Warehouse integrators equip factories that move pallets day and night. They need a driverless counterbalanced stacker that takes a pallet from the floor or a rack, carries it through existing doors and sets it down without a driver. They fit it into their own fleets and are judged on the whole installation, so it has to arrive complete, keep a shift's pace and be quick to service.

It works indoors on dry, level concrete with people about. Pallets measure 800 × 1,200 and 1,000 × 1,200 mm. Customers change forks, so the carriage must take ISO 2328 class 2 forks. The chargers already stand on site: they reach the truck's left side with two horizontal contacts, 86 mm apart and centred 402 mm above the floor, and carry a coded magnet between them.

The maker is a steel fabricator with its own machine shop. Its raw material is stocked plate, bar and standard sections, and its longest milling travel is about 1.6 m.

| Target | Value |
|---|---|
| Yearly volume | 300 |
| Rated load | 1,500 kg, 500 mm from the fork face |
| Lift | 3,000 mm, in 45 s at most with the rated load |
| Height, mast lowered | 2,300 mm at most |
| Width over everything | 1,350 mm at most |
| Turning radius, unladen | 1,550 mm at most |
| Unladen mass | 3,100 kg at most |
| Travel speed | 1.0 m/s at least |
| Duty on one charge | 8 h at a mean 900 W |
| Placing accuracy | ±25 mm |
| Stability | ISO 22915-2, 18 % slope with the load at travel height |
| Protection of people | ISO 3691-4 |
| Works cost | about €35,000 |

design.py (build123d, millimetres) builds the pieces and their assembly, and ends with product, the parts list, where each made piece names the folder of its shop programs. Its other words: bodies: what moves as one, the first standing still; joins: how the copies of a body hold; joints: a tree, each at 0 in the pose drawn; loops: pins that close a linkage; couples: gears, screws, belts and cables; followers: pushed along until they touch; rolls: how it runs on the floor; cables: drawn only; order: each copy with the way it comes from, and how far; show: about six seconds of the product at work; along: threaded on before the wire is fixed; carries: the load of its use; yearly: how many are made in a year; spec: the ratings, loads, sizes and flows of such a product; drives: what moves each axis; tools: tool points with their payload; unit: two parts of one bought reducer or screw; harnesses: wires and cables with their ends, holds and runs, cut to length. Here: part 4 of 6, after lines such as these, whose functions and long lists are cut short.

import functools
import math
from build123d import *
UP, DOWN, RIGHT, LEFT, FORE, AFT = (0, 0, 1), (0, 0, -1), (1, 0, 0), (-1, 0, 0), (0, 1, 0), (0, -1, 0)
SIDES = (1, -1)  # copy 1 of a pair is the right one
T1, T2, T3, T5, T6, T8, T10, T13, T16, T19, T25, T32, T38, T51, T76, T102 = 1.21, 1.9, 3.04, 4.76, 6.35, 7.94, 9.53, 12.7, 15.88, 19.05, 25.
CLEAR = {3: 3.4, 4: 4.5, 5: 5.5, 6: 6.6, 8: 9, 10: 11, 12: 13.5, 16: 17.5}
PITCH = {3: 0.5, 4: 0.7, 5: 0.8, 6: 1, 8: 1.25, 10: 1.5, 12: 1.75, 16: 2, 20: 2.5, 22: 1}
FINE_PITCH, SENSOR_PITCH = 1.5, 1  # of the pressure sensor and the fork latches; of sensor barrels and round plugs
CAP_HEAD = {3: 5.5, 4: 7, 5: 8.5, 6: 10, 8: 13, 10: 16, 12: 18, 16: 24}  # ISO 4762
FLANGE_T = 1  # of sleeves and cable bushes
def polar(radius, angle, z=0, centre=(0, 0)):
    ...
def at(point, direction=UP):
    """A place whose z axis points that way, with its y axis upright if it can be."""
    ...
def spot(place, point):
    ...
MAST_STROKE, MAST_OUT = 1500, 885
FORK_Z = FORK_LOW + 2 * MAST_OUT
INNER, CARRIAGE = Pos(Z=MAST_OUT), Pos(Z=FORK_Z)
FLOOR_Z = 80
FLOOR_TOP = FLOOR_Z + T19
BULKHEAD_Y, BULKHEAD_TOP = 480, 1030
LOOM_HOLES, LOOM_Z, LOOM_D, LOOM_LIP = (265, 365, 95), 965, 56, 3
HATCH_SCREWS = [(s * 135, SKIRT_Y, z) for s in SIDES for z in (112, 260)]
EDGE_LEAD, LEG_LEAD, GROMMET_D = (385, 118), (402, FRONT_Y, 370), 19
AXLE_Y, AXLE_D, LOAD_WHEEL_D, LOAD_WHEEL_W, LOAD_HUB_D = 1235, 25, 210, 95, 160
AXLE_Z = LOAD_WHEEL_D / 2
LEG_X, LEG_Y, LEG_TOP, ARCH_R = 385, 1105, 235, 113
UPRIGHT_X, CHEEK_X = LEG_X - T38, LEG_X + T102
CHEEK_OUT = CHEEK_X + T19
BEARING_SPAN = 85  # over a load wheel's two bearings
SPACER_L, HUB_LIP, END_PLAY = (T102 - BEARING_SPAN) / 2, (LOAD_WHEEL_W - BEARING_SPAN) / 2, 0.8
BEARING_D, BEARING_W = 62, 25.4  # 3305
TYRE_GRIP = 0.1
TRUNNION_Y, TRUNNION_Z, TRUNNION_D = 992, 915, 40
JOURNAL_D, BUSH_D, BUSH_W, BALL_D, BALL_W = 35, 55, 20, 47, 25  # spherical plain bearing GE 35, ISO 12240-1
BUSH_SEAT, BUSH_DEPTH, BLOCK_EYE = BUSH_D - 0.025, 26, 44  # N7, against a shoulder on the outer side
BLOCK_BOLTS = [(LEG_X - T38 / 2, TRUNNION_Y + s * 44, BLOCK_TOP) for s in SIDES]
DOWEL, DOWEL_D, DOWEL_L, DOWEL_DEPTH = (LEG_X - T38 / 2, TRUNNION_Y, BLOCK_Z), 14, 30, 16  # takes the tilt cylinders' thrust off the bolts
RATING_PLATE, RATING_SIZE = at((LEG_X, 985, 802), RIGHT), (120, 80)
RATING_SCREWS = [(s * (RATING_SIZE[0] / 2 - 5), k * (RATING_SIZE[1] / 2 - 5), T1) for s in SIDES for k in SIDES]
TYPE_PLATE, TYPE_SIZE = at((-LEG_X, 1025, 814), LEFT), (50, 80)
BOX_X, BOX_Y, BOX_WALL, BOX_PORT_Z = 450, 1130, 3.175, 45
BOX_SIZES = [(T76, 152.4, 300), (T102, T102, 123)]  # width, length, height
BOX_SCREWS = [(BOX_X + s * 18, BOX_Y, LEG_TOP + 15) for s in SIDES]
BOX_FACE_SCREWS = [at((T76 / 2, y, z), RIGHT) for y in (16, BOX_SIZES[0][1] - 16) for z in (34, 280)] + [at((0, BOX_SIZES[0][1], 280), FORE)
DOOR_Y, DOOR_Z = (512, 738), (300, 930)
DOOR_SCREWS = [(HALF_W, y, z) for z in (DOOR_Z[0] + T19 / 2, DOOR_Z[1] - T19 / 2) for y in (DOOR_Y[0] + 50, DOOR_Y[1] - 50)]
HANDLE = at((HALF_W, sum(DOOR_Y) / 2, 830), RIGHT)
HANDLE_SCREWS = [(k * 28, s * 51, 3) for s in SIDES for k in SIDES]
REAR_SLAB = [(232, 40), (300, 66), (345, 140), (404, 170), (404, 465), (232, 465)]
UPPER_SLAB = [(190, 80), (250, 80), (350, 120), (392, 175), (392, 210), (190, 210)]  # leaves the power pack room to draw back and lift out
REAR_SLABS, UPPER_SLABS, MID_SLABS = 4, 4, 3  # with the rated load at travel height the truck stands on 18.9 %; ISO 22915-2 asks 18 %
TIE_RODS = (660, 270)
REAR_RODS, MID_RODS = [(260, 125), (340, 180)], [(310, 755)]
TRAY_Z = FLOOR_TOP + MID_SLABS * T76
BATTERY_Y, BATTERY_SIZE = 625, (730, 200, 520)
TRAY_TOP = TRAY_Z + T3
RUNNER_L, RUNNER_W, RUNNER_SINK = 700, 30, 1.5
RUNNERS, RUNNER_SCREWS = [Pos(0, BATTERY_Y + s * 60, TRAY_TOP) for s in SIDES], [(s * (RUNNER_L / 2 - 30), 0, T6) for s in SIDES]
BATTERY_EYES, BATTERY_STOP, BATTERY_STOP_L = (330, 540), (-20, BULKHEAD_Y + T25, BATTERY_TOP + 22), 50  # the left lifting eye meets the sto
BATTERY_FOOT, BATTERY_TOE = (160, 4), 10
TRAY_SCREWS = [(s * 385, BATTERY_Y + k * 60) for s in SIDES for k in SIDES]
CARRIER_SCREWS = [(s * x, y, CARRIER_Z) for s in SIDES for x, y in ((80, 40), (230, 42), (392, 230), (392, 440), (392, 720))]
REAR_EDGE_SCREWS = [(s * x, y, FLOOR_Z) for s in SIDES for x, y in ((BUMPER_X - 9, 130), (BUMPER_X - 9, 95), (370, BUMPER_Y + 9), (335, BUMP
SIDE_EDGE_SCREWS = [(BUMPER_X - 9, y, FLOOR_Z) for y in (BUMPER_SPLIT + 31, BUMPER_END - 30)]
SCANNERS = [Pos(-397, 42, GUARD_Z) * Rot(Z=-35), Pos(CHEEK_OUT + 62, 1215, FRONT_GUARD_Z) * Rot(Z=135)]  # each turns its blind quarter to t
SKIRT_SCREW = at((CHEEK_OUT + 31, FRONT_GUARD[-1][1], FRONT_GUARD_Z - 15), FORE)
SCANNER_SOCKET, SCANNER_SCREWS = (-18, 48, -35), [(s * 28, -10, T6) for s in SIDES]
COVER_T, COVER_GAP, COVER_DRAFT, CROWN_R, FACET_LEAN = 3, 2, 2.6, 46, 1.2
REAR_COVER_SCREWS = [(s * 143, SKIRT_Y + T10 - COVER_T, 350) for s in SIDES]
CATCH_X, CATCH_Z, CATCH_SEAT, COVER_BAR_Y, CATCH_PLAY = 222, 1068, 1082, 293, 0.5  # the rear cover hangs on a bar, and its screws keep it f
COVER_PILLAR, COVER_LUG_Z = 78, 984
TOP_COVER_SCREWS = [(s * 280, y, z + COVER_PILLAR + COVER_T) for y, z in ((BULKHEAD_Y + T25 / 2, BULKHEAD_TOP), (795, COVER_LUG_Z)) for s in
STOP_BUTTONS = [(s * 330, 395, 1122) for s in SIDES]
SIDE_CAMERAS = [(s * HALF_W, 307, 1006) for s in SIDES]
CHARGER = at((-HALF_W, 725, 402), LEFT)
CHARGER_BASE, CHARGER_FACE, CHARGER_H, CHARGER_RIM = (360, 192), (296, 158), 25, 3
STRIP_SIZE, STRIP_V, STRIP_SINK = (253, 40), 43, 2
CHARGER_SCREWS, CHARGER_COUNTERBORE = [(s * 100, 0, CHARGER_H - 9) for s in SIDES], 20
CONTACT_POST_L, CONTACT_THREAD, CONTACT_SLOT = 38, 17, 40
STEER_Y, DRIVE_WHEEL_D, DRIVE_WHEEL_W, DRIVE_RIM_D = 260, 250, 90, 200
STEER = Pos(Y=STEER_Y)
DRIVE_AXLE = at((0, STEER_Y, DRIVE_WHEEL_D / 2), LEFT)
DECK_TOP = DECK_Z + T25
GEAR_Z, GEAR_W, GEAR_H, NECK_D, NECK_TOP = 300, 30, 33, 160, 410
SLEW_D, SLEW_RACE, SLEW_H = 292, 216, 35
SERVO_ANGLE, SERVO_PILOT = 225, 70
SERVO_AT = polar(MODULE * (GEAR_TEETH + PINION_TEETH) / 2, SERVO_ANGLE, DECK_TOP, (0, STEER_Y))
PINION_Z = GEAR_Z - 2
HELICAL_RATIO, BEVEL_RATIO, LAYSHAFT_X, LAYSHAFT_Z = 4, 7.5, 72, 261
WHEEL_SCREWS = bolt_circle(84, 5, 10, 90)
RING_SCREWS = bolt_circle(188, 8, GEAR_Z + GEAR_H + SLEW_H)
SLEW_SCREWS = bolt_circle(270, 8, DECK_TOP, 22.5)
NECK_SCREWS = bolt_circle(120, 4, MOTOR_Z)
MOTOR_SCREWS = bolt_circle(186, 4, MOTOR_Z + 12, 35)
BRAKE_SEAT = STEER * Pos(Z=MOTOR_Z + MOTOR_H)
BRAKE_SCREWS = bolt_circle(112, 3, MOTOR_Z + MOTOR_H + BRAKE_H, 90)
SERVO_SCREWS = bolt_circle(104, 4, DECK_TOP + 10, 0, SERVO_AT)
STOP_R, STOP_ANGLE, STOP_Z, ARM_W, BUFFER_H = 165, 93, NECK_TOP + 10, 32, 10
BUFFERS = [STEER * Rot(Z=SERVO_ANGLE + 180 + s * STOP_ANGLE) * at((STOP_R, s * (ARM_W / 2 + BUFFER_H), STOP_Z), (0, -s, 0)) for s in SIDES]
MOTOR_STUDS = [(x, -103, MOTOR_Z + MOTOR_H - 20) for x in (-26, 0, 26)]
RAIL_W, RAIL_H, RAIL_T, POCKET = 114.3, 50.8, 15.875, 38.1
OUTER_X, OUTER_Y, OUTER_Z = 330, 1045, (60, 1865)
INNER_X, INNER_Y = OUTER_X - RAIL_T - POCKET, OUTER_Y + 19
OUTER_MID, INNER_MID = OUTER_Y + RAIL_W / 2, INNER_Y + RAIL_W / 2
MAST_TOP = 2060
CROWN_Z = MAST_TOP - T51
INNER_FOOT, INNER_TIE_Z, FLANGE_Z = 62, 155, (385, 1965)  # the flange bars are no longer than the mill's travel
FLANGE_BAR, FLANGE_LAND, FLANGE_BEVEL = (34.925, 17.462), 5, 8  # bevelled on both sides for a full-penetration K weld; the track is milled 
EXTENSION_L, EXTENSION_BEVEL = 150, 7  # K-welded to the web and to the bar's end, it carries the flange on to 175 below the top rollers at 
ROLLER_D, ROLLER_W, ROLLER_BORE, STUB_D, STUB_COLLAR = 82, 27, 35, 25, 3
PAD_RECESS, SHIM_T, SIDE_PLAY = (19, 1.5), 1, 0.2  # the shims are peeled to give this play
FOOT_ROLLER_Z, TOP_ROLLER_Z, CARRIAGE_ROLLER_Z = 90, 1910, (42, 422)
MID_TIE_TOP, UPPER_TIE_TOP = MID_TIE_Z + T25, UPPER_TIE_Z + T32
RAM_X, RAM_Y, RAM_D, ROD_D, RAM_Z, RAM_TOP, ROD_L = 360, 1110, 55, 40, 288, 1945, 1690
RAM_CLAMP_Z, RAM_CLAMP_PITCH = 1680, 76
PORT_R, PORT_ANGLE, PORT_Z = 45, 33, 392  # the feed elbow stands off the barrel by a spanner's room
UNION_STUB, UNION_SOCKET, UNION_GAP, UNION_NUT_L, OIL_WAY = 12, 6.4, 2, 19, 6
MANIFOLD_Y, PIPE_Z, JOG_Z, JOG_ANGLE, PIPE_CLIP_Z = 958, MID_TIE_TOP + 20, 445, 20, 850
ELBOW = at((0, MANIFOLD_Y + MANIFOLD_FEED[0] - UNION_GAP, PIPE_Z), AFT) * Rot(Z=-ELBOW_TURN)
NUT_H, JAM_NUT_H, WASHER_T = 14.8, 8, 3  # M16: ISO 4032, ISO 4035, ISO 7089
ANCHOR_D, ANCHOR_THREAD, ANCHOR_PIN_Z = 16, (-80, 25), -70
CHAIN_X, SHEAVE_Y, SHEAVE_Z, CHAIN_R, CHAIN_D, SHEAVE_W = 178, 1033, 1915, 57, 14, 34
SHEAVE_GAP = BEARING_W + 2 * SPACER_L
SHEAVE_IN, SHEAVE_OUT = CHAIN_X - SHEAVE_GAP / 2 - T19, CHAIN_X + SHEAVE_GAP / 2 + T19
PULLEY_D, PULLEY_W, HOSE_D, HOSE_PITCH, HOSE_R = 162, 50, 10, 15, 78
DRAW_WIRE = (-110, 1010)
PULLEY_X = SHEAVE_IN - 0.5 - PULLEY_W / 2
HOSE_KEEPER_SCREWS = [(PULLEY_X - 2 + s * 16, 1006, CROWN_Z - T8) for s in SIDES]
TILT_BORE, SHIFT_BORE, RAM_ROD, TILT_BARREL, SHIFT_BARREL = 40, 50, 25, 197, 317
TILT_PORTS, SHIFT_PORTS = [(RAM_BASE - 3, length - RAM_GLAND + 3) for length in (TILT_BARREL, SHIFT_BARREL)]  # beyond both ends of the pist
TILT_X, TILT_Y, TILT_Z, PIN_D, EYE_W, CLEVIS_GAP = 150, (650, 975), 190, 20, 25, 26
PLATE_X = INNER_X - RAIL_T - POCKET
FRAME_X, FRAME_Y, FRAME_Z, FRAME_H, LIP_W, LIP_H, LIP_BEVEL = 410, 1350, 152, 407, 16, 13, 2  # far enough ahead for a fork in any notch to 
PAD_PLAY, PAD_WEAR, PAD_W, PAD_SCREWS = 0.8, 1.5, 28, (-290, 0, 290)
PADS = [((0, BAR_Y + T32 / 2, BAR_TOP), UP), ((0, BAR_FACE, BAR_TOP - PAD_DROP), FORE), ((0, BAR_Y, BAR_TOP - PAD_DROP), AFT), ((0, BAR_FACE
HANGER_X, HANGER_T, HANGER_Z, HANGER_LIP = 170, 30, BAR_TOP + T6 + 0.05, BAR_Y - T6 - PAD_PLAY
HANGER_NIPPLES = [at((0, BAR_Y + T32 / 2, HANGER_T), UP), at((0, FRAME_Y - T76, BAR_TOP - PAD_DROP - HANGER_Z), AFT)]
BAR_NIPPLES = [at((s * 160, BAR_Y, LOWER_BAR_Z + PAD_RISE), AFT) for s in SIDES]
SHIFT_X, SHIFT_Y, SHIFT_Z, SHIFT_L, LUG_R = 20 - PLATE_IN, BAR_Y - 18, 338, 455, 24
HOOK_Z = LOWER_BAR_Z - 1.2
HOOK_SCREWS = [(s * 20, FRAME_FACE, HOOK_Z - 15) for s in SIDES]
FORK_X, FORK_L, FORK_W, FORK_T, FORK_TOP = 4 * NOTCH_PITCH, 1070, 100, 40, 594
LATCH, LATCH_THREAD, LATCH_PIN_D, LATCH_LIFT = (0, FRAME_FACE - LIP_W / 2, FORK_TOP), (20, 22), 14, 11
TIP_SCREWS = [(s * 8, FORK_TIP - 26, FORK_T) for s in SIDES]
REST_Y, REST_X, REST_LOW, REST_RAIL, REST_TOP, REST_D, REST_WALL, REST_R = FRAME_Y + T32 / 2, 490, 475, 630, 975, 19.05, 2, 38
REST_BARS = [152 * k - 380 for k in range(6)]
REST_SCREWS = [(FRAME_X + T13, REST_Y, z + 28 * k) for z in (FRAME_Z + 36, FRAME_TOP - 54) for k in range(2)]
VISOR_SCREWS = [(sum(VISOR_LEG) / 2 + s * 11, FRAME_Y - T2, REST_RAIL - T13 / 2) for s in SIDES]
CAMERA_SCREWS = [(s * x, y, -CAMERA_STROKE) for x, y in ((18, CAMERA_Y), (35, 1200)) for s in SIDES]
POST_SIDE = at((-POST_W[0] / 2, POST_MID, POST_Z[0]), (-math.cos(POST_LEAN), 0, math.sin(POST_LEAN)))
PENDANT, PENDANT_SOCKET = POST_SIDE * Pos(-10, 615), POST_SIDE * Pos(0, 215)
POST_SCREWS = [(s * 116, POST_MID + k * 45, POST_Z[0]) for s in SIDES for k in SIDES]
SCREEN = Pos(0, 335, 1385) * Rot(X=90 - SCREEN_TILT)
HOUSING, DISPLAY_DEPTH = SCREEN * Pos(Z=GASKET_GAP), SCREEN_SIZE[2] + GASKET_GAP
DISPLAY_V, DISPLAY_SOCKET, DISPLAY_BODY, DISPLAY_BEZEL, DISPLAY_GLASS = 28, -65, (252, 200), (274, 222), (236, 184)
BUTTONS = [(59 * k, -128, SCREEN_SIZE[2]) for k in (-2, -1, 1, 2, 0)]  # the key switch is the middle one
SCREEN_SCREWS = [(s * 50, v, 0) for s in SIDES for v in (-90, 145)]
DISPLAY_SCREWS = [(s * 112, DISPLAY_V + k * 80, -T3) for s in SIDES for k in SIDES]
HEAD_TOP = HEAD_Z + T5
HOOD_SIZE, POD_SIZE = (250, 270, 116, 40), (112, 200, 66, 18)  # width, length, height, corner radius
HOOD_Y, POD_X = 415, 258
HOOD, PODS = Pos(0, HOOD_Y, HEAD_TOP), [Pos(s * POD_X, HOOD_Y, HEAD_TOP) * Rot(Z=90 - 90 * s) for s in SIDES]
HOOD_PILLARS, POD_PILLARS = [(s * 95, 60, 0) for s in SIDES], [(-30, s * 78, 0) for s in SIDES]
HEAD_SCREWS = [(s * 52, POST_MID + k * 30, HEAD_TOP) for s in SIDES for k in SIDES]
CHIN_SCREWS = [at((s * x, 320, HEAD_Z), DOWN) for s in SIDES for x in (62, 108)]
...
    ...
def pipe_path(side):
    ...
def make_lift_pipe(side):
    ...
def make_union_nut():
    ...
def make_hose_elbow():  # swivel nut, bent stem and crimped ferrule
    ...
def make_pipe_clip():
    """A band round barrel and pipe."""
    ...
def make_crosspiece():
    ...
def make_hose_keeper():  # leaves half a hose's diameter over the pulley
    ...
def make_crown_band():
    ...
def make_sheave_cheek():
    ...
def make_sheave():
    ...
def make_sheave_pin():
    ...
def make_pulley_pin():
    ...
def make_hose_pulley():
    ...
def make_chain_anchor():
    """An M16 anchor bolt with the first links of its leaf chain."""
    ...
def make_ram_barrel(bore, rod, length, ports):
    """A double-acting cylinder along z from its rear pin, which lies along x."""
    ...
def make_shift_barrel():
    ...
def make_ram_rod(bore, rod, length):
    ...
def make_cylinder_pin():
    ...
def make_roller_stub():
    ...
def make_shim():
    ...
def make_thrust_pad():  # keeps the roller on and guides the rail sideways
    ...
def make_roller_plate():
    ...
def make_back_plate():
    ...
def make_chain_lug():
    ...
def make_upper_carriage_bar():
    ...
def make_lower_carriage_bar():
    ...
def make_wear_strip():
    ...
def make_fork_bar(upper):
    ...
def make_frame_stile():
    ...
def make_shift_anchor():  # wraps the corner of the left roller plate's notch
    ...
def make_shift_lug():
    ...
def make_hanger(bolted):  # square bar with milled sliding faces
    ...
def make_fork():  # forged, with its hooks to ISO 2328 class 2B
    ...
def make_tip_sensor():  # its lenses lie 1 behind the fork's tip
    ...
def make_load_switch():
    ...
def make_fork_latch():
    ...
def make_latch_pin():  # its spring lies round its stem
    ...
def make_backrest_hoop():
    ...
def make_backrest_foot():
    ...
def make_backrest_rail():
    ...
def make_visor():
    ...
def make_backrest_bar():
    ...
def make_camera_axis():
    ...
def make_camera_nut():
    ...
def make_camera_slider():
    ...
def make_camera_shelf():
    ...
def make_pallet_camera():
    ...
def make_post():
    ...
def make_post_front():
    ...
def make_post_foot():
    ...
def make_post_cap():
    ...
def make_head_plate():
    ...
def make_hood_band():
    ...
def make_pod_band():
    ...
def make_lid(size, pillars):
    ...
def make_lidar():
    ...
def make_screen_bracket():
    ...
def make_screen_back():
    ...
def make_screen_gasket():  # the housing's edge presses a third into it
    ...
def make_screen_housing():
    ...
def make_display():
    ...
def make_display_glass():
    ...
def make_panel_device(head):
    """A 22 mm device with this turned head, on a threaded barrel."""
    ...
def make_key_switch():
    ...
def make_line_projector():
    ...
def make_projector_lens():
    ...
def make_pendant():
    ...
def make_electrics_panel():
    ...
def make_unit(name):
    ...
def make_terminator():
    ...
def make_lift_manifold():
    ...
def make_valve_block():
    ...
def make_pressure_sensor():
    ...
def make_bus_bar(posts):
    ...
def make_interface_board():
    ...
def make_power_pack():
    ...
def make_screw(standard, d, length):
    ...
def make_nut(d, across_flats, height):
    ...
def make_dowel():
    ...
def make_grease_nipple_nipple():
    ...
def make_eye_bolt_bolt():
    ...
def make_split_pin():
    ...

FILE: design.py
def make_clip_band(d):
    r, b, end = CLIP_RISE[d] - CLIP_T / 2, CLIP_BEND + CLIP_T / 2, CLIP_REACH[d] + CLIP_W / 2  # to the middle of the band: the loop, the upper leg's bend
    upper = CLIP_LEGS - CLIP_T / 2
    fall = math.degrees(math.asin((CLIP_RISE[d] - upper - b) / (r + b)))
    knee = polar(r + b, fall)[0]
    with BuildPart() as clip:
        with BuildLine(Plane.XZ) as path:
            Line((end, CLIP_T / 2), (0, CLIP_T / 2))
            CenterArc((0, CLIP_RISE[d]), r, -90, -270 - fall)
            CenterArc((knee, upper + b), b, 180 - fall, 90 + fall)
            Line((knee, upper), (end, upper))
        with BuildSketch(Plane((end, 0, CLIP_T / 2), FORE, LEFT)):
            Rectangle(CLIP_W, CLIP_T)
        sweep(path=path.line)
        holes([(CLIP_REACH[d], 0, CLIP_LEGS)], UP, 6.4, CLIP_LEGS)
        fillet(clip.edges().filter_by(Axis.Z).group_by(Axis.X)[-1], 0.4 * CLIP_W)
    return clip.part


def make_clip_liner(d):
    with BuildPart() as liner:
        section = Plane.YZ * outline(frame((-CLIP_W / 2, CLIP_W / 2), (CLIP_T, CLIP_T + CLIP_LINER)))
        revolve(section, Axis((0, 0, CLIP_RISE[d]), FORE), 290)
    return liner.part


def make_loom_grommet():
    bore, lip = LOOM_D - 2 * LOOM_LIP, LOOM_D + 2 * LOOM_LIP
    with BuildPart() as grommet:
        turned([(bore, LOOM_LIP, 1.5), (lip, LOOM_LIP, 1), (lip, 0), (LOOM_D, 0), (LOOM_D, -T25), (lip, -T25), (lip, -T25 - LOOM_LIP, 2), (bore, -T25 - LOOM_LIP, 1.5)])
    return grommet.part


def make_flanged_bush(bore, d, flange, length):
    with BuildPart() as bush:
        turned([(bore, -length), (d, -length), (d, 0), (flange, 0), (flange, FLANGE_T), (bore, FLANGE_T)])
    return bush.part


def make_grommet(length):
    return make_flanged_bush(16, GROMMET_D + 0.08, 22, length)


def make_tie_mount():
    with BuildPart() as mount:
        along_z(frame((-20, 14), (-14, 14), 3), 0, 2)
        holes([MOUNT_HOLE], UP, CLEAR[5], 2)
        along_z(centred(14, 8), 2, MOUNT_H - 2)
        along_z(centred(6, 8), 2, 2.2, Mode.SUBTRACT)
    return mount.part


def make_pillar(d, length, stud=0):
    with BuildPart() as pillar:
        hexagon(CAP_HEAD[d], 0, length)
        holes([(0, 0, length)], UP, d, 2.6 * d)
        if stud:
            boss([(0, 0, 0)], DOWN, d, stud)
        else:
            holes([(0, 0, 0)], DOWN, d, 2.6 * d)
    return pillar.part


# ---------------------------------------------------------------- places
def pair(part):
    return [part, Pos(X=-2 * part.bounding_box().center().X) * part]


def turned_pair(part):
    return [part, Pos(Y=2 * part.bounding_box().center().Y) * Rot(Z=180) * part]

def turned_over(part, z):
    """The left-hand copy of a piece, turned over about a line along the truck."""
    return Pos(Z=2 * z) * Rot(Y=180) * part


def stacks(slab, first, count):
    return [Pos(Z=FLOOR_TOP + k * T76) * side for k in range(first, first + count) for side in (slab, turned_over(slab, T76 / 2))]


def copies(part, places, way=None, datum=Pos(), lift=0):
    return [datum * (at(p, way) if way else p) * Pos(Z=lift) * part for p in places]


def sideways(x, y, z, datum=Pos()):
    return [datum * at((s * x, y, z), (s, 0, 0)) for s in SIDES]


LOAD_WHEELS = sideways(LEG_X + SPACER_L, AXLE_Y, AXLE_Z)
SHEAVES = sideways(CHAIN_X, SHEAVE_Y, SHEAVE_Z, INNER)
ROLLERS = sideways(T16 - OUTER_X, INNER_MID, TOP_ROLLER_Z)[::-1] + sideways(INNER_X, OUTER_MID, FOOT_ROLLER_Z, INNER) + [p for z in CARRIAGE_ROLLER_Z for p in sideways(PLATE_X, INNER_MID, z, CARRIAGE)]
TILT_PINS = [p for y in TILT_Y for p in sideways(TILT_X - CLEVIS_GAP / 2 - T19, y, TILT_Z)]
TILT_LUGS = [Pos(X=s * TILT_X + k * (CLEVIS_GAP + T19) / 2) for s in SIDES for k in SIDES]
ANCHORS = [Pos(s * CHAIN_X, y, z) for y, z in ((SHEAVE_Y - CHAIN_R, UPPER_TIE_TOP), (SHEAVE_Y + CHAIN_R, FORK_Z + 130 + T32)) for s in SIDES]
ANCHOR_SEATS = ANCHORS + [p * at((0, 0, -T32), DOWN) for p in ANCHORS]
PINION = Pos(*SERVO_AT) * Rot(Z=SERVO_ANGLE - 180)
SHIFT_RAM = CARRIAGE * Plane((SHIFT_X, SHIFT_Y, SHIFT_Z), UP, RIGHT).location
SHIFT_PINS = [CARRIAGE * at((x, SHIFT_Y, SHIFT_Z + CLEVIS_GAP / 2 + T19), DOWN) for x in (SHIFT_X, SHIFT_X + SHIFT_L)]
SHIFT_LUGS = [CARRIAGE * Pos(Z=SHIFT_Z + s * (CLEVIS_GAP + T19) / 2) for s in SIDES]
KEEPERS = [p * Pos(Z=CLEVIS_GAP + 2 * T19) for p in TILT_PINS] + [p * Pos(Z=SHEAVE_OUT - CHAIN_X) for p in SHEAVES] + [at((*SERVO_AT[:2], PINION_Z), DOWN)] + [p * Pos(Z=CLEVIS_GAP + 2 * T19) for p in SHIFT_PINS]
STRIPS = [CHARGER * Pos(0, s * STRIP_V) for s in SIDES]
BOXES = [Pos(s * BOX_X, BOX_Y, LEG_TOP) for s in SIDES]
TRUNNION_BEARINGS = sideways(UPRIGHT_X + BUSH_DEPTH - BUSH_W / 2, TRUNNION_Y, TRUNNION_Z)
FLANGE_BARS = [INNER * Plane((s * INNER_X, INNER_MID + k * (RAIL_W / 2 - FLANGE_BAR[1]), sum(FLANGE_Z) / 2), (0, 0, s * k), (0, k, 0)).location for s in SIDES for k in SIDES]
FLANGE_EXTENSIONS = [INNER * Plane((s * INNER_X, INNER_MID + k * (RAIL_W - RAIL_T) / 2 - s * RAIL_T / 2, FLANGE_Z[0] - EXTENSION_L), UP, (0, s, 0)).location for s in SIDES for k in SIDES]
UNION_NUTS = [at(path[k], way) * Pos(Z=UNION_SOCKET + UNION_GAP - UNION_STUB) for path in map(pipe_path, SIDES) for k, way in ((0, UP), (-1, FORE))]
HANGERS = [CARRIAGE * Pos(s * HANGER_X, 0, HANGER_Z) for s in SIDES]
NIPPLES = [CARRIAGE * p for p in BAR_NIPPLES] + [hanger * p for p in HANGER_NIPPLES for hanger in HANGERS]
FORKS = [CARRIAGE * Pos(X=s * FORK_X) for s in SIDES]
LATCHES = [fork * Pos(*LATCH) for fork in FORKS]
GAUGE = UNITS["Valve block"][1][0] * at(GAUGE_PORT, RIGHT)
COVER_SEATS = [at(p, UP) for p in TOP_COVER_SCREWS] + [at(p, AFT) for p in REAR_COVER_SCREWS]
HOOD_DEVICES = [HOOD * at(p, AFT) for p in HOOD_PORTS]
LAMPS, SIDE_PROJECTORS = [sideways(POD_X + POD_SIZE[0] / 2, HOOD_Y + y, HEAD_TOP + POD_PORT_Z) for y in (-POD_PORT_Y, POD_PORT_Y)]
BOX_SENSORS = [box * at((0, size[1], BOX_PORT_Z), FORE) for box, size in zip(BOXES, BOX_SIZES)]
PANEL_NUTS = [p * Pos(Z=-t - 4) for places, t in ((HOOD_DEVICES + LAMPS + SIDE_PROJECTORS, T2), ([HOUSING * Pos(*p) for p in BUTTONS] + [Pos(*p) for p in STOP_BUTTONS], COVER_T), (BOX_SENSORS, BOX_WALL), ([PENDANT_SOCKET], T3)) for p in places]
HEAD_PILLARS = [HOOD * Pos(*p) for p in HOOD_PILLARS] + [pod * Pos(*p) for pod in PODS for p in POD_PILLARS]
LUG_T = 1.6  # a cable lug under a terminal screw
LUG_SCREWS = [at(p, AFT) for p in LUG_POSTS + PUMP_STUDS] + [at(MINUS_POSTS[1], AFT) * Pos(Z=T3)] + [p * Pos(Z=-CONTACT_POST_L) * Rot(X=180) for p in STRIPS] + [STEER * at(p, AFT) for p in MOTOR_STUDS]

if __name__ == "__main__":
    cap, button, sunk = [functools.partial(make_screw, standard) for standard in ("ISO4762", "ISO7380", "ISO10642")]
    nut_16, door_stop = make_nut(16, 24, NUT_H), make_door_stop()
    rams = [Pos(s * RAM_X, RAM_Y) * Rot(Z=90 - 90 * s) for s in SIDES]
    assembly = Compound(children=[
        make_floor(),  # Floor plate-1
        make_belly_plate(),  # Belly plate-1
        make_side_wall(1),  # Right wall-1
        make_side_wall(-1),  # Left wall-1
        make_skirt(1),  # Right skirt-1
        make_skirt(-1),  # Left skirt-1
        *turned_pair(make_hatch_post()),  # Hatch post
        *pair(make_bay_cheek()),  # Bay cheek
        make_bay_wall(),  # Bay wall-1
        make_deck(),  # Drive deck-1
        make_bulkhead(),  # Bulkhead-1
        CABLE_SHELF * make_cable_shelf(),  # Cable shelf-1
        *copies(button(6, 16), [CABLE_SHELF * p for p in SHELF_SCREWS]),  # Cable shelf screw
        make_front_wall(),  # Front wall-1
        make_bridge(),  # Post bridge-1
        *pair(make_cover_lug()),  # Cover lug
        make_cover_bar(),  # Cover bar-1
        *pair(make_button_support()),  # Button support
        make_side_rail(1),  # Right side rail-1
        make_side_rail(-1),  # Left side rail-1
        *pair(make_upright()),  # Upright
        *pair(make_wheel_arch()),  # Wheel arch
        *pair(make_wheel_cheek()),  # Wheel cheek
        *pair(make_box_seat()),  # Box seat
        *copies(make_tilt_anchor(), TILT_LUGS),  # Tilt anchor
        *[door_stop, Pos(Z=DOOR_Z[1] - DOOR_Z[0] - T19) * door_stop],  # Door stop
        make_rear_guard(),  # Rear scanner guard-1
        make_front_guard(),  # Front scanner guard-1
        make_front_skirt(),  # Front scanner skirt-1
        make_front_shoe(),  # Front scanner shoe-1
        RATING_PLATE * make_rating_plate(),  # Rating plate-1
        *copies(button(3, 6), RATING_SCREWS, UP, RATING_PLATE),  # Rating plate screw
        TYPE_PLATE * make_type_plate(),  # Type plate-1
        make_hatch(),  # Hatch-1
        *copies(button(8, 20), HATCH_SCREWS, AFT),  # Hatch screw
        *stacks(make_rear_ballast(REAR_SLAB), 0, REAR_SLABS),  # Rear counterweight
        *stacks(make_rear_ballast(UPPER_SLAB), REAR_SLABS, UPPER_SLABS),  # Upper counterweight
        *copies(make_middle_ballast(), [Pos(Z=FLOOR_TOP + k * T76) for k in range(MID_SLABS)]),  # Middle counterweight
        *copies(make_screw("ROD", 16, TIE_RODS[0]), [Pos(*p, FLOOR_Z + 1 + TIE_RODS[0]) for p in mirrored(REAR_RODS)]),  # Long tie rod
        *copies(make_screw("ROD", 16, TIE_RODS[1]), [Pos(*p, FLOOR_Z + 1 + TIE_RODS[1]) for p in mirrored(MID_RODS)]),  # Short tie rod
        *copies(nut_16, [Pos(*p, FLOOR_TOP + (REAR_SLABS + UPPER_SLABS) * T76) for p in mirrored(REAR_RODS)] + [Pos(*p, TRAY_Z) for p in mirrored(MID_RODS)]),  # Tie rod nut
        Pos(0, BATTERY_Y, TRAY_Z) * make_battery_tray(),  # Battery tray-1
        *copies(make_battery_runner(), RUNNERS),  # Battery runner
        *copies(sunk(6, 20), runner_screws(), UP, lift=-RUNNER_SINK),  # Runner screw
        Pos(0, BATTERY_Y, TRAY_TOP + T6) * make_battery(),  # Battery-1
        at(BATTERY_STOP, FORE) * make_pillar(8, BATTERY_STOP_L, 12),  # Battery stop-1
        *copies(cap(8, 30), [Pos(*p, TRAY_TOP + T6 + BATTERY_FOOT[1]) for p in TRAY_SCREWS[:2]]),  # Battery screw
        Pos(0, BATTERY_Y, TRAY_TOP) * make_battery_clamp(),  # Battery clamp-1
        *copies(cap(8, 35), [Pos(*p, TRAY_TOP + T19) for p in TRAY_SCREWS[2:]]),  # Battery clamp screw
        make_battery_door(),  # Battery door-1
        *copies(button(6, 16), DOOR_SCREWS, RIGHT),  # Door screw
        HANDLE * make_door_handle(),  # Door handle-1
        *copies(button(5, 8), HANDLE_SCREWS, UP, HANDLE),  # Handle screw
        make_bumper_carrier(),  # Bumper carrier-1
        *copies(cap(8, 20), CARRIER_SCREWS, DOWN),  # Carrier screw
        make_rear_safety_edge(),  # Rear safety edge-1
        *turned_pair(make_side_safety_edge()),  # Side safety edge
        *copies(button(6, 16), REAR_EDGE_SCREWS + mirrored(SIDE_EDGE_SCREWS), UP),  # Edge screw
        *copies(make_safety_scanner(), SCANNERS),  # Safety scanner
        *copies(button(6, 16), [place * Pos(*p) for place in SCANNERS for p in SCANNER_SCREWS]),  # Guard screw
        BOXES[0] * make_wheel_box(BOX_SIZES[0]),  # Right wheel box-1
        BOXES[1] * make_wheel_box(BOX_SIZES[1]),  # Left wheel box-1
        BOXES[0] * make_box_lid(BOX_SIZES[0]),  # Right box lid-1
        BOXES[1] * make_box_lid(BOX_SIZES[1]),  # Left box lid-1
        *copies(make_grommet(6), [box * at((0, 0, BOX_PORT_Z), AFT) for box in BOXES]),  # Cable grommet
        *copies(button(6, 16), mirrored(BOX_SCREWS), AFT),  # Box screw
        *copies(button(5, 8), [BOXES[0] * p for p in BOX_FACE_SCREWS] + [SKIRT_SCREW] + CHIN_SCREWS),  # Face screw
        *copies(make_panel_device([(30, 0), (30, 5, 1)]), BOX_SENSORS),  # Obstacle sensor
        *copies(make_side_camera(), sideways(*SIDE_CAMERAS[0])),  # Side camera
        CHARGER * make_charging_block(),  # Charging block-1
        *copies(make_flanged_bush(8.4, 12, 18, CHARGER_SCREWS[0][2]), CHARGER_SCREWS, UP, CHARGER),  # Charging block sleeve
        *copies(cap(8, 30), CHARGER_SCREWS, UP, CHARGER, FLANGE_T),  # Charging block screw
        *copies(make_charging_strip(), STRIPS, lift=CHARGER_H - STRIP_SINK),  # Charging strip
        *copies(sunk(6, 16), STRIPS, lift=CHARGER_H - STRIP_SINK + T5),  # Strip screw
        *copies(make_contact_post(), STRIPS, lift=-CONTACT_POST_L),  # Contact post
        CHARGER * make_dock_switch(),  # Dock switch-1
        *copies(cap(8, 12), blanking_screws(), LEFT),  # Blanking screw
        make_rear_cover(),  # Rear cover-1
        *copies(make_cover_catch(), [Pos(X=s * CATCH_X) for s in SIDES]),  # Cover catch
        make_top_cover(),  # Top cover-1
        *copies(make_pillar(6, COVER_PILLAR, 10), TOP_COVER_SCREWS, UP, lift=-COVER_PILLAR - COVER_T),  # Cover pillar
        *copies(make_flanged_bush(6.4, 8, 14, COVER_T), COVER_SEATS),  # Cover sleeve
        *copies(button(6, 12), COVER_SEATS, lift=FLANGE_T),  # Cover screw
        *copies(make_panel_device([(56, 0), (56, 2), (30, 2), (30, 14), (24, 14), (24, 20), (40, 20), (40, 32, 3)]), STOP_BUTTONS, UP),  # Emergency stop button
        *copies(make_load_hub(), LOAD_WHEELS, lift=-HUB_LIP),  # Load wheel hub
        *copies(make_ring(LOAD_HUB_D - TYRE_GRIP, LOAD_WHEEL_D, LOAD_WHEEL_W, 4), LOAD_WHEELS, lift=-HUB_LIP),  # Load tyre
        *copies(make_ring(AXLE_D, 40, BEARING_W), [p * Pos(Z=z) for p in LOAD_WHEELS for z in (0, BEARING_SPAN - BEARING_W)]),  # Wheel bearing inner ring
        *copies(make_ring(40.1, BEARING_D, BEARING_W), [p * Pos(Z=z) for p in LOAD_WHEELS for z in (0, BEARING_SPAN - BEARING_W)]),  # Wheel bearing outer ring
        *copies(make_spacer(), [p * Pos(Z=z) for p in LOAD_WHEELS for z in (-SPACER_L, BEARING_SPAN)] + [p * Pos(Z=z) for p in SHEAVES for z in (-SHEAVE_GAP / 2, BEARING_W / 2)], lift=END_PLAY / 4),  # Bearing spacer
        *copies(make_load_axle(), sideways(UPRIGHT_X, AXLE_Y, AXLE_Z)),  # Load axle
        *copies(make_wheel_cap(), sideways(CHEEK_OUT, AXLE_Y, AXLE_Z)),  # Axle cap
        *copies(sunk(8, 20), sideways(CHEEK_OUT + 7, AXLE_Y, AXLE_Z)),  # Axle cap screw
        STEER * make_gearbox(),  # Gearbox housing-1
        STEER * make_gearbox_input(),  # Gearbox input-1
        STEER * Pos(LAYSHAFT_X, 0, LAYSHAFT_Z) * make_gearbox_layshaft(),  # Gearbox layshaft-1
        DRIVE_AXLE * make_gearbox_output(),  # Gearbox output-1
        DRIVE_AXLE * make_drive_rim(),  # Drive wheel rim-1
        DRIVE_AXLE * Pos(Z=-DRIVE_WHEEL_W / 2) * make_ring(DRIVE_RIM_D - TYRE_GRIP, DRIVE_WHEEL_D, DRIVE_WHEEL_W, 4),  # Drive tyre-1
        *copies(cap(12, 40), WHEEL_SCREWS, UP, DRIVE_AXLE),  # Wheel screw
        STEER * Pos(Z=GEAR_Z) * make_steering_gear(),  # Steering gear-1
        STEER * make_slewing_inner_ring(),  # Slewing bearing inner ring-1
        STEER * make_slewing_outer_ring(),  # Slewing bearing outer ring-1
        *copies(cap(10, 90), RING_SCREWS, UP, STEER),  # Gear screw
        *copies(cap(10, 45), SLEW_SCREWS, UP, STEER),  # Deck screw
        STEER * make_motor_flange(),  # Motor flange-1
        *copies(sunk(8, 35), NECK_SCREWS, UP, STEER),  # Flange screw
        STEER * Pos(Z=STOP_Z) * Rot(Z=SERVO_ANGLE + 180) * make_stop_arm(),  # Steering stop arm-1
        *copies(make_stop_block(), BUFFERS),  # Steering stop block
        *copies(make_steering_buffer(), BUFFERS),  # Steering buffer
        STEER * make_traction_stator(),  # Traction motor stator-1
        STEER * make_traction_rotor(),  # Traction motor rotor-1
        *copies(cap(8, 30), MOTOR_SCREWS, UP, STEER),  # Motor screw
        BRAKE_SEAT * make_brake(),  # Brake-1
        BRAKE_SEAT * make_brake_disc(),  # Brake disc-1
        *copies(cap(6, 60), BRAKE_SCREWS, UP, STEER),  # Brake screw
        BRAKE_SEAT * make_loom_bracket(),  # Loom bracket-1
        *copies(cap(5, 12), BRACKET_SCREWS, UP, BRAKE_SEAT),  # Loom bracket screw
        Pos(*SERVO_AT) * make_steering_servo(),  # Steering servo-1
        PINION * make_steering_shaft(),  # Steering servo shaft-1
        PINION * Pos(Z=PINION_Z - DECK_TOP) * make_steering_pinion(),  # Steering pinion-1
        *copies(cap(8, 30), SERVO_SCREWS, UP),  # Servo screw
        Pos(OUTER_X, OUTER_MID) * Rot(Z=90) * make_outer_rail(1),  # Right outer rail-1
        Pos(-OUTER_X, OUTER_MID) * Rot(Z=-90) * make_outer_rail(-1),  # Left outer rail-1
        make_lower_tie(),  # Lower tie-1
        make_middle_tie(),  # Middle tie-1
        make_upper_tie(),  # Upper tie-1
        *copies(make_tilt_lug(), TILT_LUGS),  # Tilt lug
        *pair(make_trunnion_lug()),  # Trunnion lug
        *pair(make_roller_head()),  # Roller head
        *turned_pair(make_mast_gusset()),  # Mast gusset
        *turned_pair(make_ram_foot()),  # Cylinder foot
        *copies(make_trunnion(), sideways(OUTER_X, TRUNNION_Y, TRUNNION_Z)),  # Trunnion
        *turned_pair(make_trunnion_block()),  # Trunnion block
        *copies(make_trunnion_bush(), TRUNNION_BEARINGS),  # Trunnion bush
        *copies(make_trunnion_ball(), TRUNNION_BEARINGS),  # Trunnion ball
        *copies(make_dowel(), mirrored([DOWEL]), UP, lift=-DOWEL_DEPTH),  # Trunnion dowel
        *copies(cap(16, 140), mirrored(BLOCK_BOLTS), UP),  # Trunnion bolt
        *copies(make_ram_barrel(TILT_BORE, RAM_ROD, TILT_BARREL, TILT_PORTS), [Pos(s * TILT_X, TILT_Y[0], TILT_Z) * at((0, 0, 0), FORE) for s in SIDES]),  # Tilt cylinder barrel
        *copies(make_ram_rod(TILT_BORE, RAM_ROD, 256), [Pos(s * TILT_X, TILT_Y[1], TILT_Z) * at((0, 0, 0), FORE) for s in SIDES]),  # Tilt cylinder rod
        *copies(make_cylinder_pin(), TILT_PINS + SHIFT_PINS),  # Cylinder pin
        *copies(make_ring(8.4, 30, 3, 0.3), KEEPERS),  # Keeper washer
        *copies(cap(8, 20), KEEPERS, lift=3),  # Keeper screw
        *copies(make_lift_barrel(), [ram * Rot(Z=s * PORT_ANGLE) for ram, s in zip(rams, SIDES)], lift=RAM_Z),  # Lift cylinder barrel
        *copies(make_lift_rod(), rams, lift=CROWN_Z + MAST_OUT),  # Lift cylinder rod
        *copies(cap(12, 50), mirrored([(RAM_X, RAM_Y, RAM_Z - T32)]), DOWN),  # Cylinder foot screw
        *copies(cap(12, 70), rams, lift=MAST_TOP + MAST_OUT),  # Rod screw
        *copies(make_ram_clamp(), rams, lift=RAM_CLAMP_Z),  # Cylinder strap
        *copies(button(6, 12), [p for s in SIDES for p in sideways(OUTER_X + 3, RAM_Y + s * RAM_CLAMP_PITCH / 2, RAM_CLAMP_Z)]),  # Strap screw
        make_lift_pipe(1),  # Right lift pipe-1
        make_lift_pipe(-1),  # Left lift pipe-1
        *copies(make_union_nut(), UNION_NUTS),  # Union nut
        ELBOW * make_hose_elbow(),  # Hose elbow-1
        *copies(make_pipe_clip(), rams, lift=PIPE_CLIP_Z),  # Pipe clip
        INNER * Pos(INNER_X, INNER_MID) * Rot(Z=90) * make_inner_rail(1),  # Right inner rail-1
        INNER * Pos(-INNER_X, INNER_MID) * Rot(Z=-90) * make_inner_rail(-1),  # Left inner rail-1
        *copies(make_flange_bar(), FLANGE_BARS),  # Flange bar
        *copies(make_flange_extension(), FLANGE_EXTENSIONS),  # Flange extension
        INNER * make_inner_tie(),  # Inner tie-1
        INNER * make_crosspiece(),  # Crosspiece-1
        INNER * make_crown_band(),  # Crosspiece band-1
        INNER * make_hose_keeper(),  # Hose keeper-1
        *copies(button(5, 16), HOSE_KEEPER_SCREWS, DOWN, INNER),  # Hose keeper screw
        INNER * at((*DRAW_WIRE, CROWN_Z), DOWN) * make_eye_bolt_bolt(),  # Draw wire eye-1
        *copies(make_sheave_cheek(), [Pos(X=s * CHAIN_X + k * (SHEAVE_GAP + T19) / 2) for s in SIDES for k in SIDES], datum=INNER),  # Sheave cheek
        *copies(make_sheave(), SHEAVES),  # Chain sheave
        *copies(make_ring(AXLE_D, 40, BEARING_W), SHEAVES, lift=-BEARING_W / 2),  # Sheave bearing inner ring
        *copies(make_ring(40.1, BEARING_D, BEARING_W), SHEAVES, lift=-BEARING_W / 2),  # Sheave bearing outer ring
        SHEAVES[0] * Pos(Z=SHEAVE_IN - CHAIN_X - PULLEY_W - 1) * make_pulley_pin(),  # Pulley pin-1
        SHEAVES[1] * Pos(Z=SHEAVE_IN - CHAIN_X) * make_sheave_pin(),  # Sheave pin-1
        SHEAVES[0] * Pos(Z=PULLEY_X - CHAIN_X) * make_hose_pulley(),  # Hose pulley-1
        *copies(make_chain_anchor(), ANCHORS),  # Chain anchor
        *copies(make_ring(17, 30, WASHER_T, 0.3), ANCHOR_SEATS),  # Anchor washer
        *copies(nut_16, ANCHOR_SEATS, lift=WASHER_T),  # Anchor nut
        *copies(make_nut(16, 24, JAM_NUT_H), ANCHOR_SEATS[4:], lift=WASHER_T + NUT_H),  # Anchor jam nut
        *copies(make_split_pin(), [p * at((0, ANCHOR_D / 2, ANCHOR_PIN_Z), FORE) for p in ANCHORS]),  # Anchor split pin
        *copies(make_roller_stub(), ROLLERS),  # Roller stub
        *copies(make_ring(ROLLER_BORE, 52, ROLLER_W), ROLLERS, lift=STUB_COLLAR),  # Roller inner ring
        *copies(make_ring(52.1, ROLLER_D, ROLLER_W, 2), ROLLERS, lift=STUB_COLLAR),  # Mast roller
        *copies(make_shim(), ROLLERS, lift=STUB_COLLAR + ROLLER_W),  # Roller shim
        *copies(make_thrust_pad(), ROLLERS, lift=STUB_COLLAR + ROLLER_W + SHIM_T),  # Thrust pad
        *copies(sunk(8, 20), ROLLERS, lift=POCKET - SIDE_PLAY - PAD_RECESS[1]),  # Pad screw
        *[CARRIAGE * p for p in pair(make_roller_plate())],  # Roller plate
        CARRIAGE * make_back_plate(),  # Carriage back plate-1
        *[CARRIAGE * p for lug in [make_chain_lug()] for p in (lug, turned_over(lug, lug.center().Z))],  # Chain lug
        CARRIAGE * make_upper_carriage_bar(),  # Upper carriage bar-1
        CARRIAGE * make_lower_carriage_bar(),  # Lower carriage bar-1

        *copies(make_wear_strip(), [at(*pad) for pad in PADS], datum=CARRIAGE),  # Wear strip
        *copies(sunk(6, 16), [at(*pad) * Pos(x, 0, T6 - PAD_WEAR) for pad in PADS for x in PAD_SCREWS], datum=CARRIAGE),  # Wear strip screw
        CARRIAGE * make_fork_bar(upper=True),  # Upper fork bar-1
        CARRIAGE * make_fork_bar(upper=False),  # Lower fork bar-1
        *copies(make_frame_stile(), [at((s * (SHIFT_X + SHIFT_L), FRAME_Y, FRAME_Z + FRAME_H / 2), FORE) for s in SIDES], datum=CARRIAGE),  # Frame stile
        *copies(make_hanger(bolted=False), HANGERS),  # Hanger
        *copies(make_grease_nipple_nipple(), NIPPLES),  # Grease nipple
        CARRIAGE * turned_over(make_hanger(bolted=True), HOOK_Z / 2),  # Lower hook-1
        *copies(sunk(10, 50), HOOK_SCREWS, FORE, CARRIAGE),  # Hook screw
        *copies(make_shift_anchor(), SHIFT_LUGS),  # Shift anchor
        *copies(make_shift_lug(), SHIFT_LUGS),  # Shift lug
        SHIFT_RAM * make_shift_barrel(),  # Shift cylinder barrel-1
        SHIFT_RAM * Pos(Z=SHIFT_L) * make_ram_rod(SHIFT_BORE, RAM_ROD, 313),  # Shift cylinder rod-1
        *copies(make_fork(), FORKS),  # Fork
        *copies(make_fork_latch(), LATCHES),  # Fork latch
        *copies(make_latch_pin(), LATCHES),  # Fork latch pin
        *copies(make_tip_sensor(), FORKS),  # Fork tip sensor
        *copies(sunk(4, 12), [fork * Pos(*p) for fork in FORKS for p in TIP_SCREWS]),  # Tip sensor screw
        CARRIAGE * make_backrest_hoop(),  # Backrest hoop-1
        *[CARRIAGE * p for p in pair(make_backrest_foot())],  # Backrest foot
        CARRIAGE * make_backrest_rail(),  # Backrest rail-1
        *copies(make_backrest_bar(), [Pos(x, REST_Y) for x in REST_BARS], datum=CARRIAGE),  # Backrest bar
        *copies(cap(10, 30), [p for screw in REST_SCREWS for p in sideways(*screw, CARRIAGE)]),  # Backrest screw
        CARRIAGE * make_visor(),  # Backrest visor-1
        *copies(button(5, 12), VISOR_SCREWS, AFT, CARRIAGE),  # Visor screw
        *copies(make_camera_axis(), UNITS["Camera axis"][1]),  # Camera axis
        CARRIAGE * make_camera_slider(),  # Camera slider-1
        CARRIAGE * make_camera_nut(),  # Camera nut-1
        CARRIAGE * make_camera_shelf(),  # Camera shelf-1
        CARRIAGE * make_pallet_camera(),  # Pallet camera-1
        *copies(sunk(5, 12), CAMERA_SCREWS, DOWN, CARRIAGE),  # Shelf screw
        make_post(),  # Post-1
        make_post_front(),  # Post front-1
        make_post_foot(),  # Post foot-1
        make_post_cap(),  # Post cap-1
        *copies(cap(10, 25), POST_SCREWS, UP),  # Post screw
        *pair(make_screen_bracket()),  # Screen bracket
        SCREEN * make_screen_back(),  # Screen back-1
        SCREEN * make_screen_gasket(),  # Screen gasket-1
        HOUSING * make_screen_housing(),  # Screen housing-1
        SCREEN * Pos(Y=DISPLAY_V) * make_display(),  # Display-1
        SCREEN * Pos(Y=DISPLAY_V) * make_display_glass(),  # Display glass-1
        *copies(button(5, 12), [at(p, UP) for p in SCREEN_SCREWS] + [at(p, DOWN) for p in DISPLAY_SCREWS], datum=SCREEN),  # Screen screw
        *copies(make_panel_device([(29, 0), (29, 4, 1), (21, 4), (21, 7, 1)]), BUTTONS[:4], UP, HOUSING),  # Push button
        HOUSING * Pos(*BUTTONS[4]) * make_key_switch(),  # Key switch-1
        PENDANT * make_pendant(),  # Pendant-1
        PENDANT_SOCKET * make_panel_device([(32, 0), (32, 6), (26, 6), (26, 42, 3)]),  # Pendant plug-1
        make_head_plate(),  # Head plate-1
        *copies(button(6, 12), HEAD_SCREWS, UP),  # Head plate screw
        HOOD * make_hood_band(),  # Hood band-1
        HOOD * make_lid(HOOD_SIZE, HOOD_PILLARS),  # Hood lid-1
        *copies(make_pod_band(), PODS),  # Pod band
        *copies(make_lid(POD_SIZE, POD_PILLARS), PODS),  # Pod lid
        *copies(make_pillar(6, HOOD_SIZE[2]), HEAD_PILLARS[:2]),  # Hood pillar
        *copies(make_pillar(6, POD_SIZE[2]), HEAD_PILLARS[2:]),  # Pod pillar
        *copies(button(6, 12), [p * at((0, 0, -T5), DOWN) for p in HEAD_PILLARS] + [p * Pos(Z=(HOOD_SIZE if k < 2 else POD_SIZE)[2] + T2) for k, p in enumerate(HEAD_PILLARS)]),  # Pillar screw
        LIDAR * make_lidar(),  # Navigation lidar-1
        *copies(button(5, 12), LIDAR_SCREWS, DOWN, HOOD),  # Dome screw
        HOOD_DEVICES[0] * make_panel_device([(58, 0), (58, 16, 4), (32, 16), (32, 22, 3)]),  # Rear camera-1
        HOOD_DEVICES[2] * make_panel_device([(46, 0), (46, 18, 3)]),  # Sounder-1
        *copies(make_panel_device([(50, 0), (50, 22), (44, 36), (26, 46)]), LAMPS),  # Signal lamp
        *copies(make_line_projector(), SIDE_PROJECTORS + HOOD_DEVICES[1:2]),  # Line projector
        *copies(make_projector_lens(), SIDE_PROJECTORS + HOOD_DEVICES[1:2]),  # Projector lens
        *copies(make_nut(22, 27, 4), PANEL_NUTS),  # Panel nut
        make_power_pack(),  # Hydraulic power pack-1
        *copies(cap(10, 45), PUMP_SCREWS, FORE),  # Power pack screw
        make_electrics_panel(),  # Electrics panel-1
        *copies(button(6, 16), PANEL_SCREWS, AFT),  # Panel screw
        *copies(make_unit("Motor controller"), UNITS["Motor controller"][1]),  # Motor controller
        *copies(make_unit("Contactor"), UNITS["Contactor"][1]),  # Contactor
        *copies(make_unit("Main fuse"), UNITS["Main fuse"][1]),  # Main fuse
        *copies(make_unit("Steering drive"), UNITS["Steering drive"][1]),  # Steering drive
        *copies(make_unit("Converter"), UNITS["Converter"][1]),  # Converter
        *copies(make_unit("Sensor fuses"), UNITS["Sensor fuses"][1]),  # Sensor fuses
        *copies(make_unit("Computer"), UNITS["Computer"][1]),  # Computer
        *copies(make_unit("Safety controller"), UNITS["Safety controller"][1]),  # Safety controller
        *copies(make_unit("Network switch"), UNITS["Network switch"][1]),  # Network switch
        *copies(make_unit("Steering switch"), UNITS["Steering switch"][1]),  # Steering switch
        *copies(make_valve_block(), UNITS["Valve block"][1]),  # Valve block
        GAUGE * make_pressure_sensor(),  # Pressure sensor-1
        *copies(make_lift_manifold(), UNITS["Lift manifold"][1]),  # Lift manifold
        *copies(make_unit("Mast junction"), UNITS["Mast junction"][1]),  # Mast junction
        *copies(make_unit("Height encoder"), UNITS["Height encoder"][1]),  # Height encoder
        *copies(make_unit("Inclinometer"), UNITS["Inclinometer"][1]),  # Inclinometer
        *copies(make_unit("Carriage junction"), UNITS["Carriage junction"][1]),  # Carriage junction
        *copies(make_load_switch(), UNITS["Load switch"][1]),  # Load switch
        *copies(make_unit("Fork junction"), UNITS["Fork junction"][1]),  # Fork junction
        *copies(make_terminator(), [at(*socket(name, "end")) for name in LINE_ENDS]),  # Bus terminator
        *copies(cap(5, 12), PANEL_UNIT_SCREWS),  # Panel unit screw
        *copies(cap(5, 12), WALL_UNIT_SCREWS),  # Wall unit screw
        *copies(cap(5, 12), unit_screws("Steering switch")),  # Deck unit screw
        *copies(cap(5, 12), MAST_UNIT_SCREWS),  # Mast unit screw
        *copies(cap(5, 12), CARRIAGE_UNIT_SCREWS),  # Carriage unit screw
        *copies(cap(5, 12), unit_screws("Fork junction")),  # Fork junction screw
        make_bus_bar(PLUS_POSTS),  # Positive bus bar-1
        make_bus_bar(MINUS_POSTS),  # Negative bus bar-1
        make_bus_bar(LINK_POSTS),  # Fuse link bar-1
        *copies(cap(6, 12), PLUS_POSTS + MINUS_POSTS[:1] + LINK_POSTS, AFT, lift=T3),  # Bus bar screw
        *copies(cap(6, 12), LUG_SCREWS, lift=LUG_T),  # Terminal screw
        *copies(make_tie_mount(), MOUNTS.values()),  # Tie mount
        *copies(button(5, 12), TIE_SCREWS.values()),  # Tie mount screw
        *copies(make_clip_band(LOOM_CLIP), [place for place, d in CLIPS.values() if d == LOOM_CLIP]),  # Loom clip
        *copies(make_clip_liner(LOOM_CLIP), [place for place, d in CLIPS.values() if d == LOOM_CLIP]),  # Loom clip liner
        CLIPS["return"][0] * make_clip_band(LEAD_CLIP),  # Lead clip-1
        CLIPS["return"][0] * make_clip_liner(LEAD_CLIP),  # Lead clip liner-1
        *copies(button(6, 12), CLIP_SCREWS.values(), lift=CLIP_LEGS),  # Clip screw
        *copies(make_pillar(6, CLIP_PILLAR, CLIP_PILLAR_STUD), CLIP_PILLARS),  # Clip pillar
        *copies(make_loom_grommet(), [(x, BULKHEAD_Y, LOOM_Z) for x in LOOM_HOLES], AFT),  # Loom grommet
        *copies(make_grommet(T19), [at(p, FORE) for p in mirrored([LEG_LEAD])] + [at(p, UP) for p in mirrored([(*EDGE_LEAD, FLOOR_TOP)])]),  # Long grommet
        BOARD * make_interface_board(),  # Interface board-1
        *copies(make_pillar(3, BOARD_PILLAR, 5), BOARD_HOLES, UP, BOARD, -BOARD_PILLAR),  # Board pillar
        *copies(cap(3, 6), BOARD_HOLES, UP, BOARD, BOARD_T),  # Board screw
    ])


# ---------------------------------------------------------------- product
S355, S235, DC01, CRMO = "structural steel S355", "mild steel S235", "steel DC01", "alloy steel 42CrMo4"
GREY, BLACK, RED = "#34373c paint", "#17181b paint", "#e0341c plastic"


def made(material, finish, *names):
    return {name: {"folder": name.lower().replace(" ", "_"), "material": material, "finish": finish} for name in names}


def bought(name, finish, grams=None, threads=(), material="steel"):
    return {"bought": name, "finish": finish, "material": material} | ({"grams": grams} if grams else {}) | ({"threads": list(threads)} if threads else {})


def tapped(points, way, d, depth, below=0, male=False, pitch=None):
    return [{"male": male, "d": d, "pitch": pitch or PITCH[d], "from": spot(at(p, way), (0, 0, -below)), "to": spot(at(p, way), (0, 0, -below - depth))} for p in points]


def unit(name, sold_as, finish, grams, ports=()):
    (_, _, d), _, sockets = UNITS[name]
    threads = tapped([(*p, d + TERMINAL_H) for key, p in sockets.items() if key[0] == "t"], UP, 6, 16) + list(ports)
    if name in LINE_ENDS:
        point, way = sockets["end"]
        threads += tapped([point], way, TERMINATOR_THREAD[0], BOSS_H, -BOSS_H, pitch=SENSOR_PITCH)
    return {name: bought(sold_as, finish, grams, threads, "aluminium")}


def device(name, finish, grams):
    return bought(name, finish, grams, tapped(ORIGIN, UP, 22, 14, male=True), "PC")


def pillar(d, length, stud=0):
    return bought(f"hexagon standoff M{d} x {length}", "zinc steel", None, tapped([(0, 0, length)], UP, d, 2.6 * d) + (tapped(ORIGIN, UP, d, stud, male=True) if stud else tapped(ORIGIN, DOWN, d, 2.6 * d)))


def each(name, first, last=None):
    """Copies 1 to first, or first to last."""
    return [f"{name}-{k}" for k in (range(first, last + 1) if last else range(1, first + 1))]


def mounts_on(*hosts):
    return [f"Tie mount-{n}" for n, tie in enumerate(TIES.values(), 1) if tie[0] in hosts]


def anchor_set(first, last):
    """These chain anchors with their washers, nuts and pins."""
    upper = [c for name in ("Chain anchor", "Anchor washer", "Anchor nut", "Anchor jam nut", "Anchor split pin") for c in each(name, first, last)]
    return upper + each("Anchor washer", first + 4, last + 4) + each("Anchor nut", first + 4, last + 4)


def clip_set(key):
    """A P-clip's band, liner and screw."""
    n = list(CLIPS).index(key) + 1
    name, copy = ("Loom clip", n) if CLIPS[key][1] == LOOM_CLIP else ("Lead clip", 1)
    return [f"{name}-{copy}", f"{name} liner-{copy}", f"Clip screw-{n}"]


def put(names, way=None, travel=60):
    return {"put": [names] if isinstance(names, str) else names} | ({"from": list(way), "travel": travel} if way else {})


def lead(names, *moves):
    return put(names) | {"path": [list(move) for move in moves]}


def put_pair(name, travel=60, first=1, outward=1):
    return [put(f"{name}-{first + k}", (s * outward, 0, 0), travel) for k, s in enumerate(SIDES)]


def group(name, *steps):
    return {"group": name, "steps": list(steps)}


def welds(base, *others):
    return [[base, other, "weld"] for other in others]


def joint(name, kind, on, moves, point, axis, *travel, **words):
    return {"name": name, "type": kind, "on": on, "moves": moves, "at": tuple(point), "axis": axis, **({"range": list(travel)} if travel else {}), **words}


def over_pulley(d, finish, x, radius, start, end):
    """A chain, hose or cable from the outer mast over a wheel on the inner mast down to the carriage."""
    z = SHEAVE_Z + MAST_OUT
    return {"d": d, "finish": finish, "through": [["outer mast", [x, SHEAVE_Y - radius, start], UP], ["inner mast", [x, SHEAVE_Y - radius, z], UP], ["inner mast", [x, SHEAVE_Y, z + radius], FORE],
                                                  ["inner mast", [x, SHEAVE_Y + radius, z], DOWN], ["carriage", [x, SHEAVE_Y + radius, end], DOWN]]}


ORIGIN, HANDS = [(0, 0, 0)], ((1, "Right", RIGHT), (2, "Left", LEFT))
SCREEN_OUT, SCREEN_IN = tuple(SCREEN.z_axis.direction), tuple(-SCREEN.z_axis.direction)
POST_OUT, POST_IN = tuple(POST_SIDE.z_axis.direction), tuple(-POST_SIDE.z_axis.direction)
KEYS = each("Push button", 4) + ["Key switch-1"]
ROLLER_BODIES = ["outer mast"] * 2 + ["inner mast"] * 2 + ["carriage"] * 4
GEARBOX = f"helical bevel wheel gearbox {HELICAL_RATIO * BEVEL_RATIO:.0f}:1, oil filled, taper roller output bearings, 1800 kg wheel load"
MOTOR = "AC traction motor 48 V 2 kW 2750 rpm with encoder, separate safety encoder and temperature sensor"
BRAKE = "spring-applied brake 16 N m, 24 V 22 W, 128 x 48, with M8 socket"
SERVO = "servo motor 48 V 400 W with absolute encoder and planetary gearbox 50:1"
SLEWING = f"sealed four-point slewing bearing {NECK_D} x {SLEW_D} x {SLEW_H}, static 170 kN"
LIFT_RAM = f"hydraulic cylinder 45/{ROD_D} x {MAST_STROKE}, single-acting, with hose-burst valve, 180 bar"
TILT_RAM = "hydraulic cylinder 40/25 x 80, eye ends for 20 mm pins, 180 bar"
SHIFTER = "hydraulic cylinder 50/25 x 200 with linear encoder (CAN, 24 V 1 W), eye ends for 20 mm pins, 180 bar"
CAMERA_AXIS = "lead screw linear actuator 24 V, 150 mm, 200 N, with encoder and a guided slider that lifts off its nut"
ROLLER = f"sealed cylindrical roller mast bearing {ROLLER_BORE} x {ROLLER_D} x {ROLLER_W}, static 60 kN"
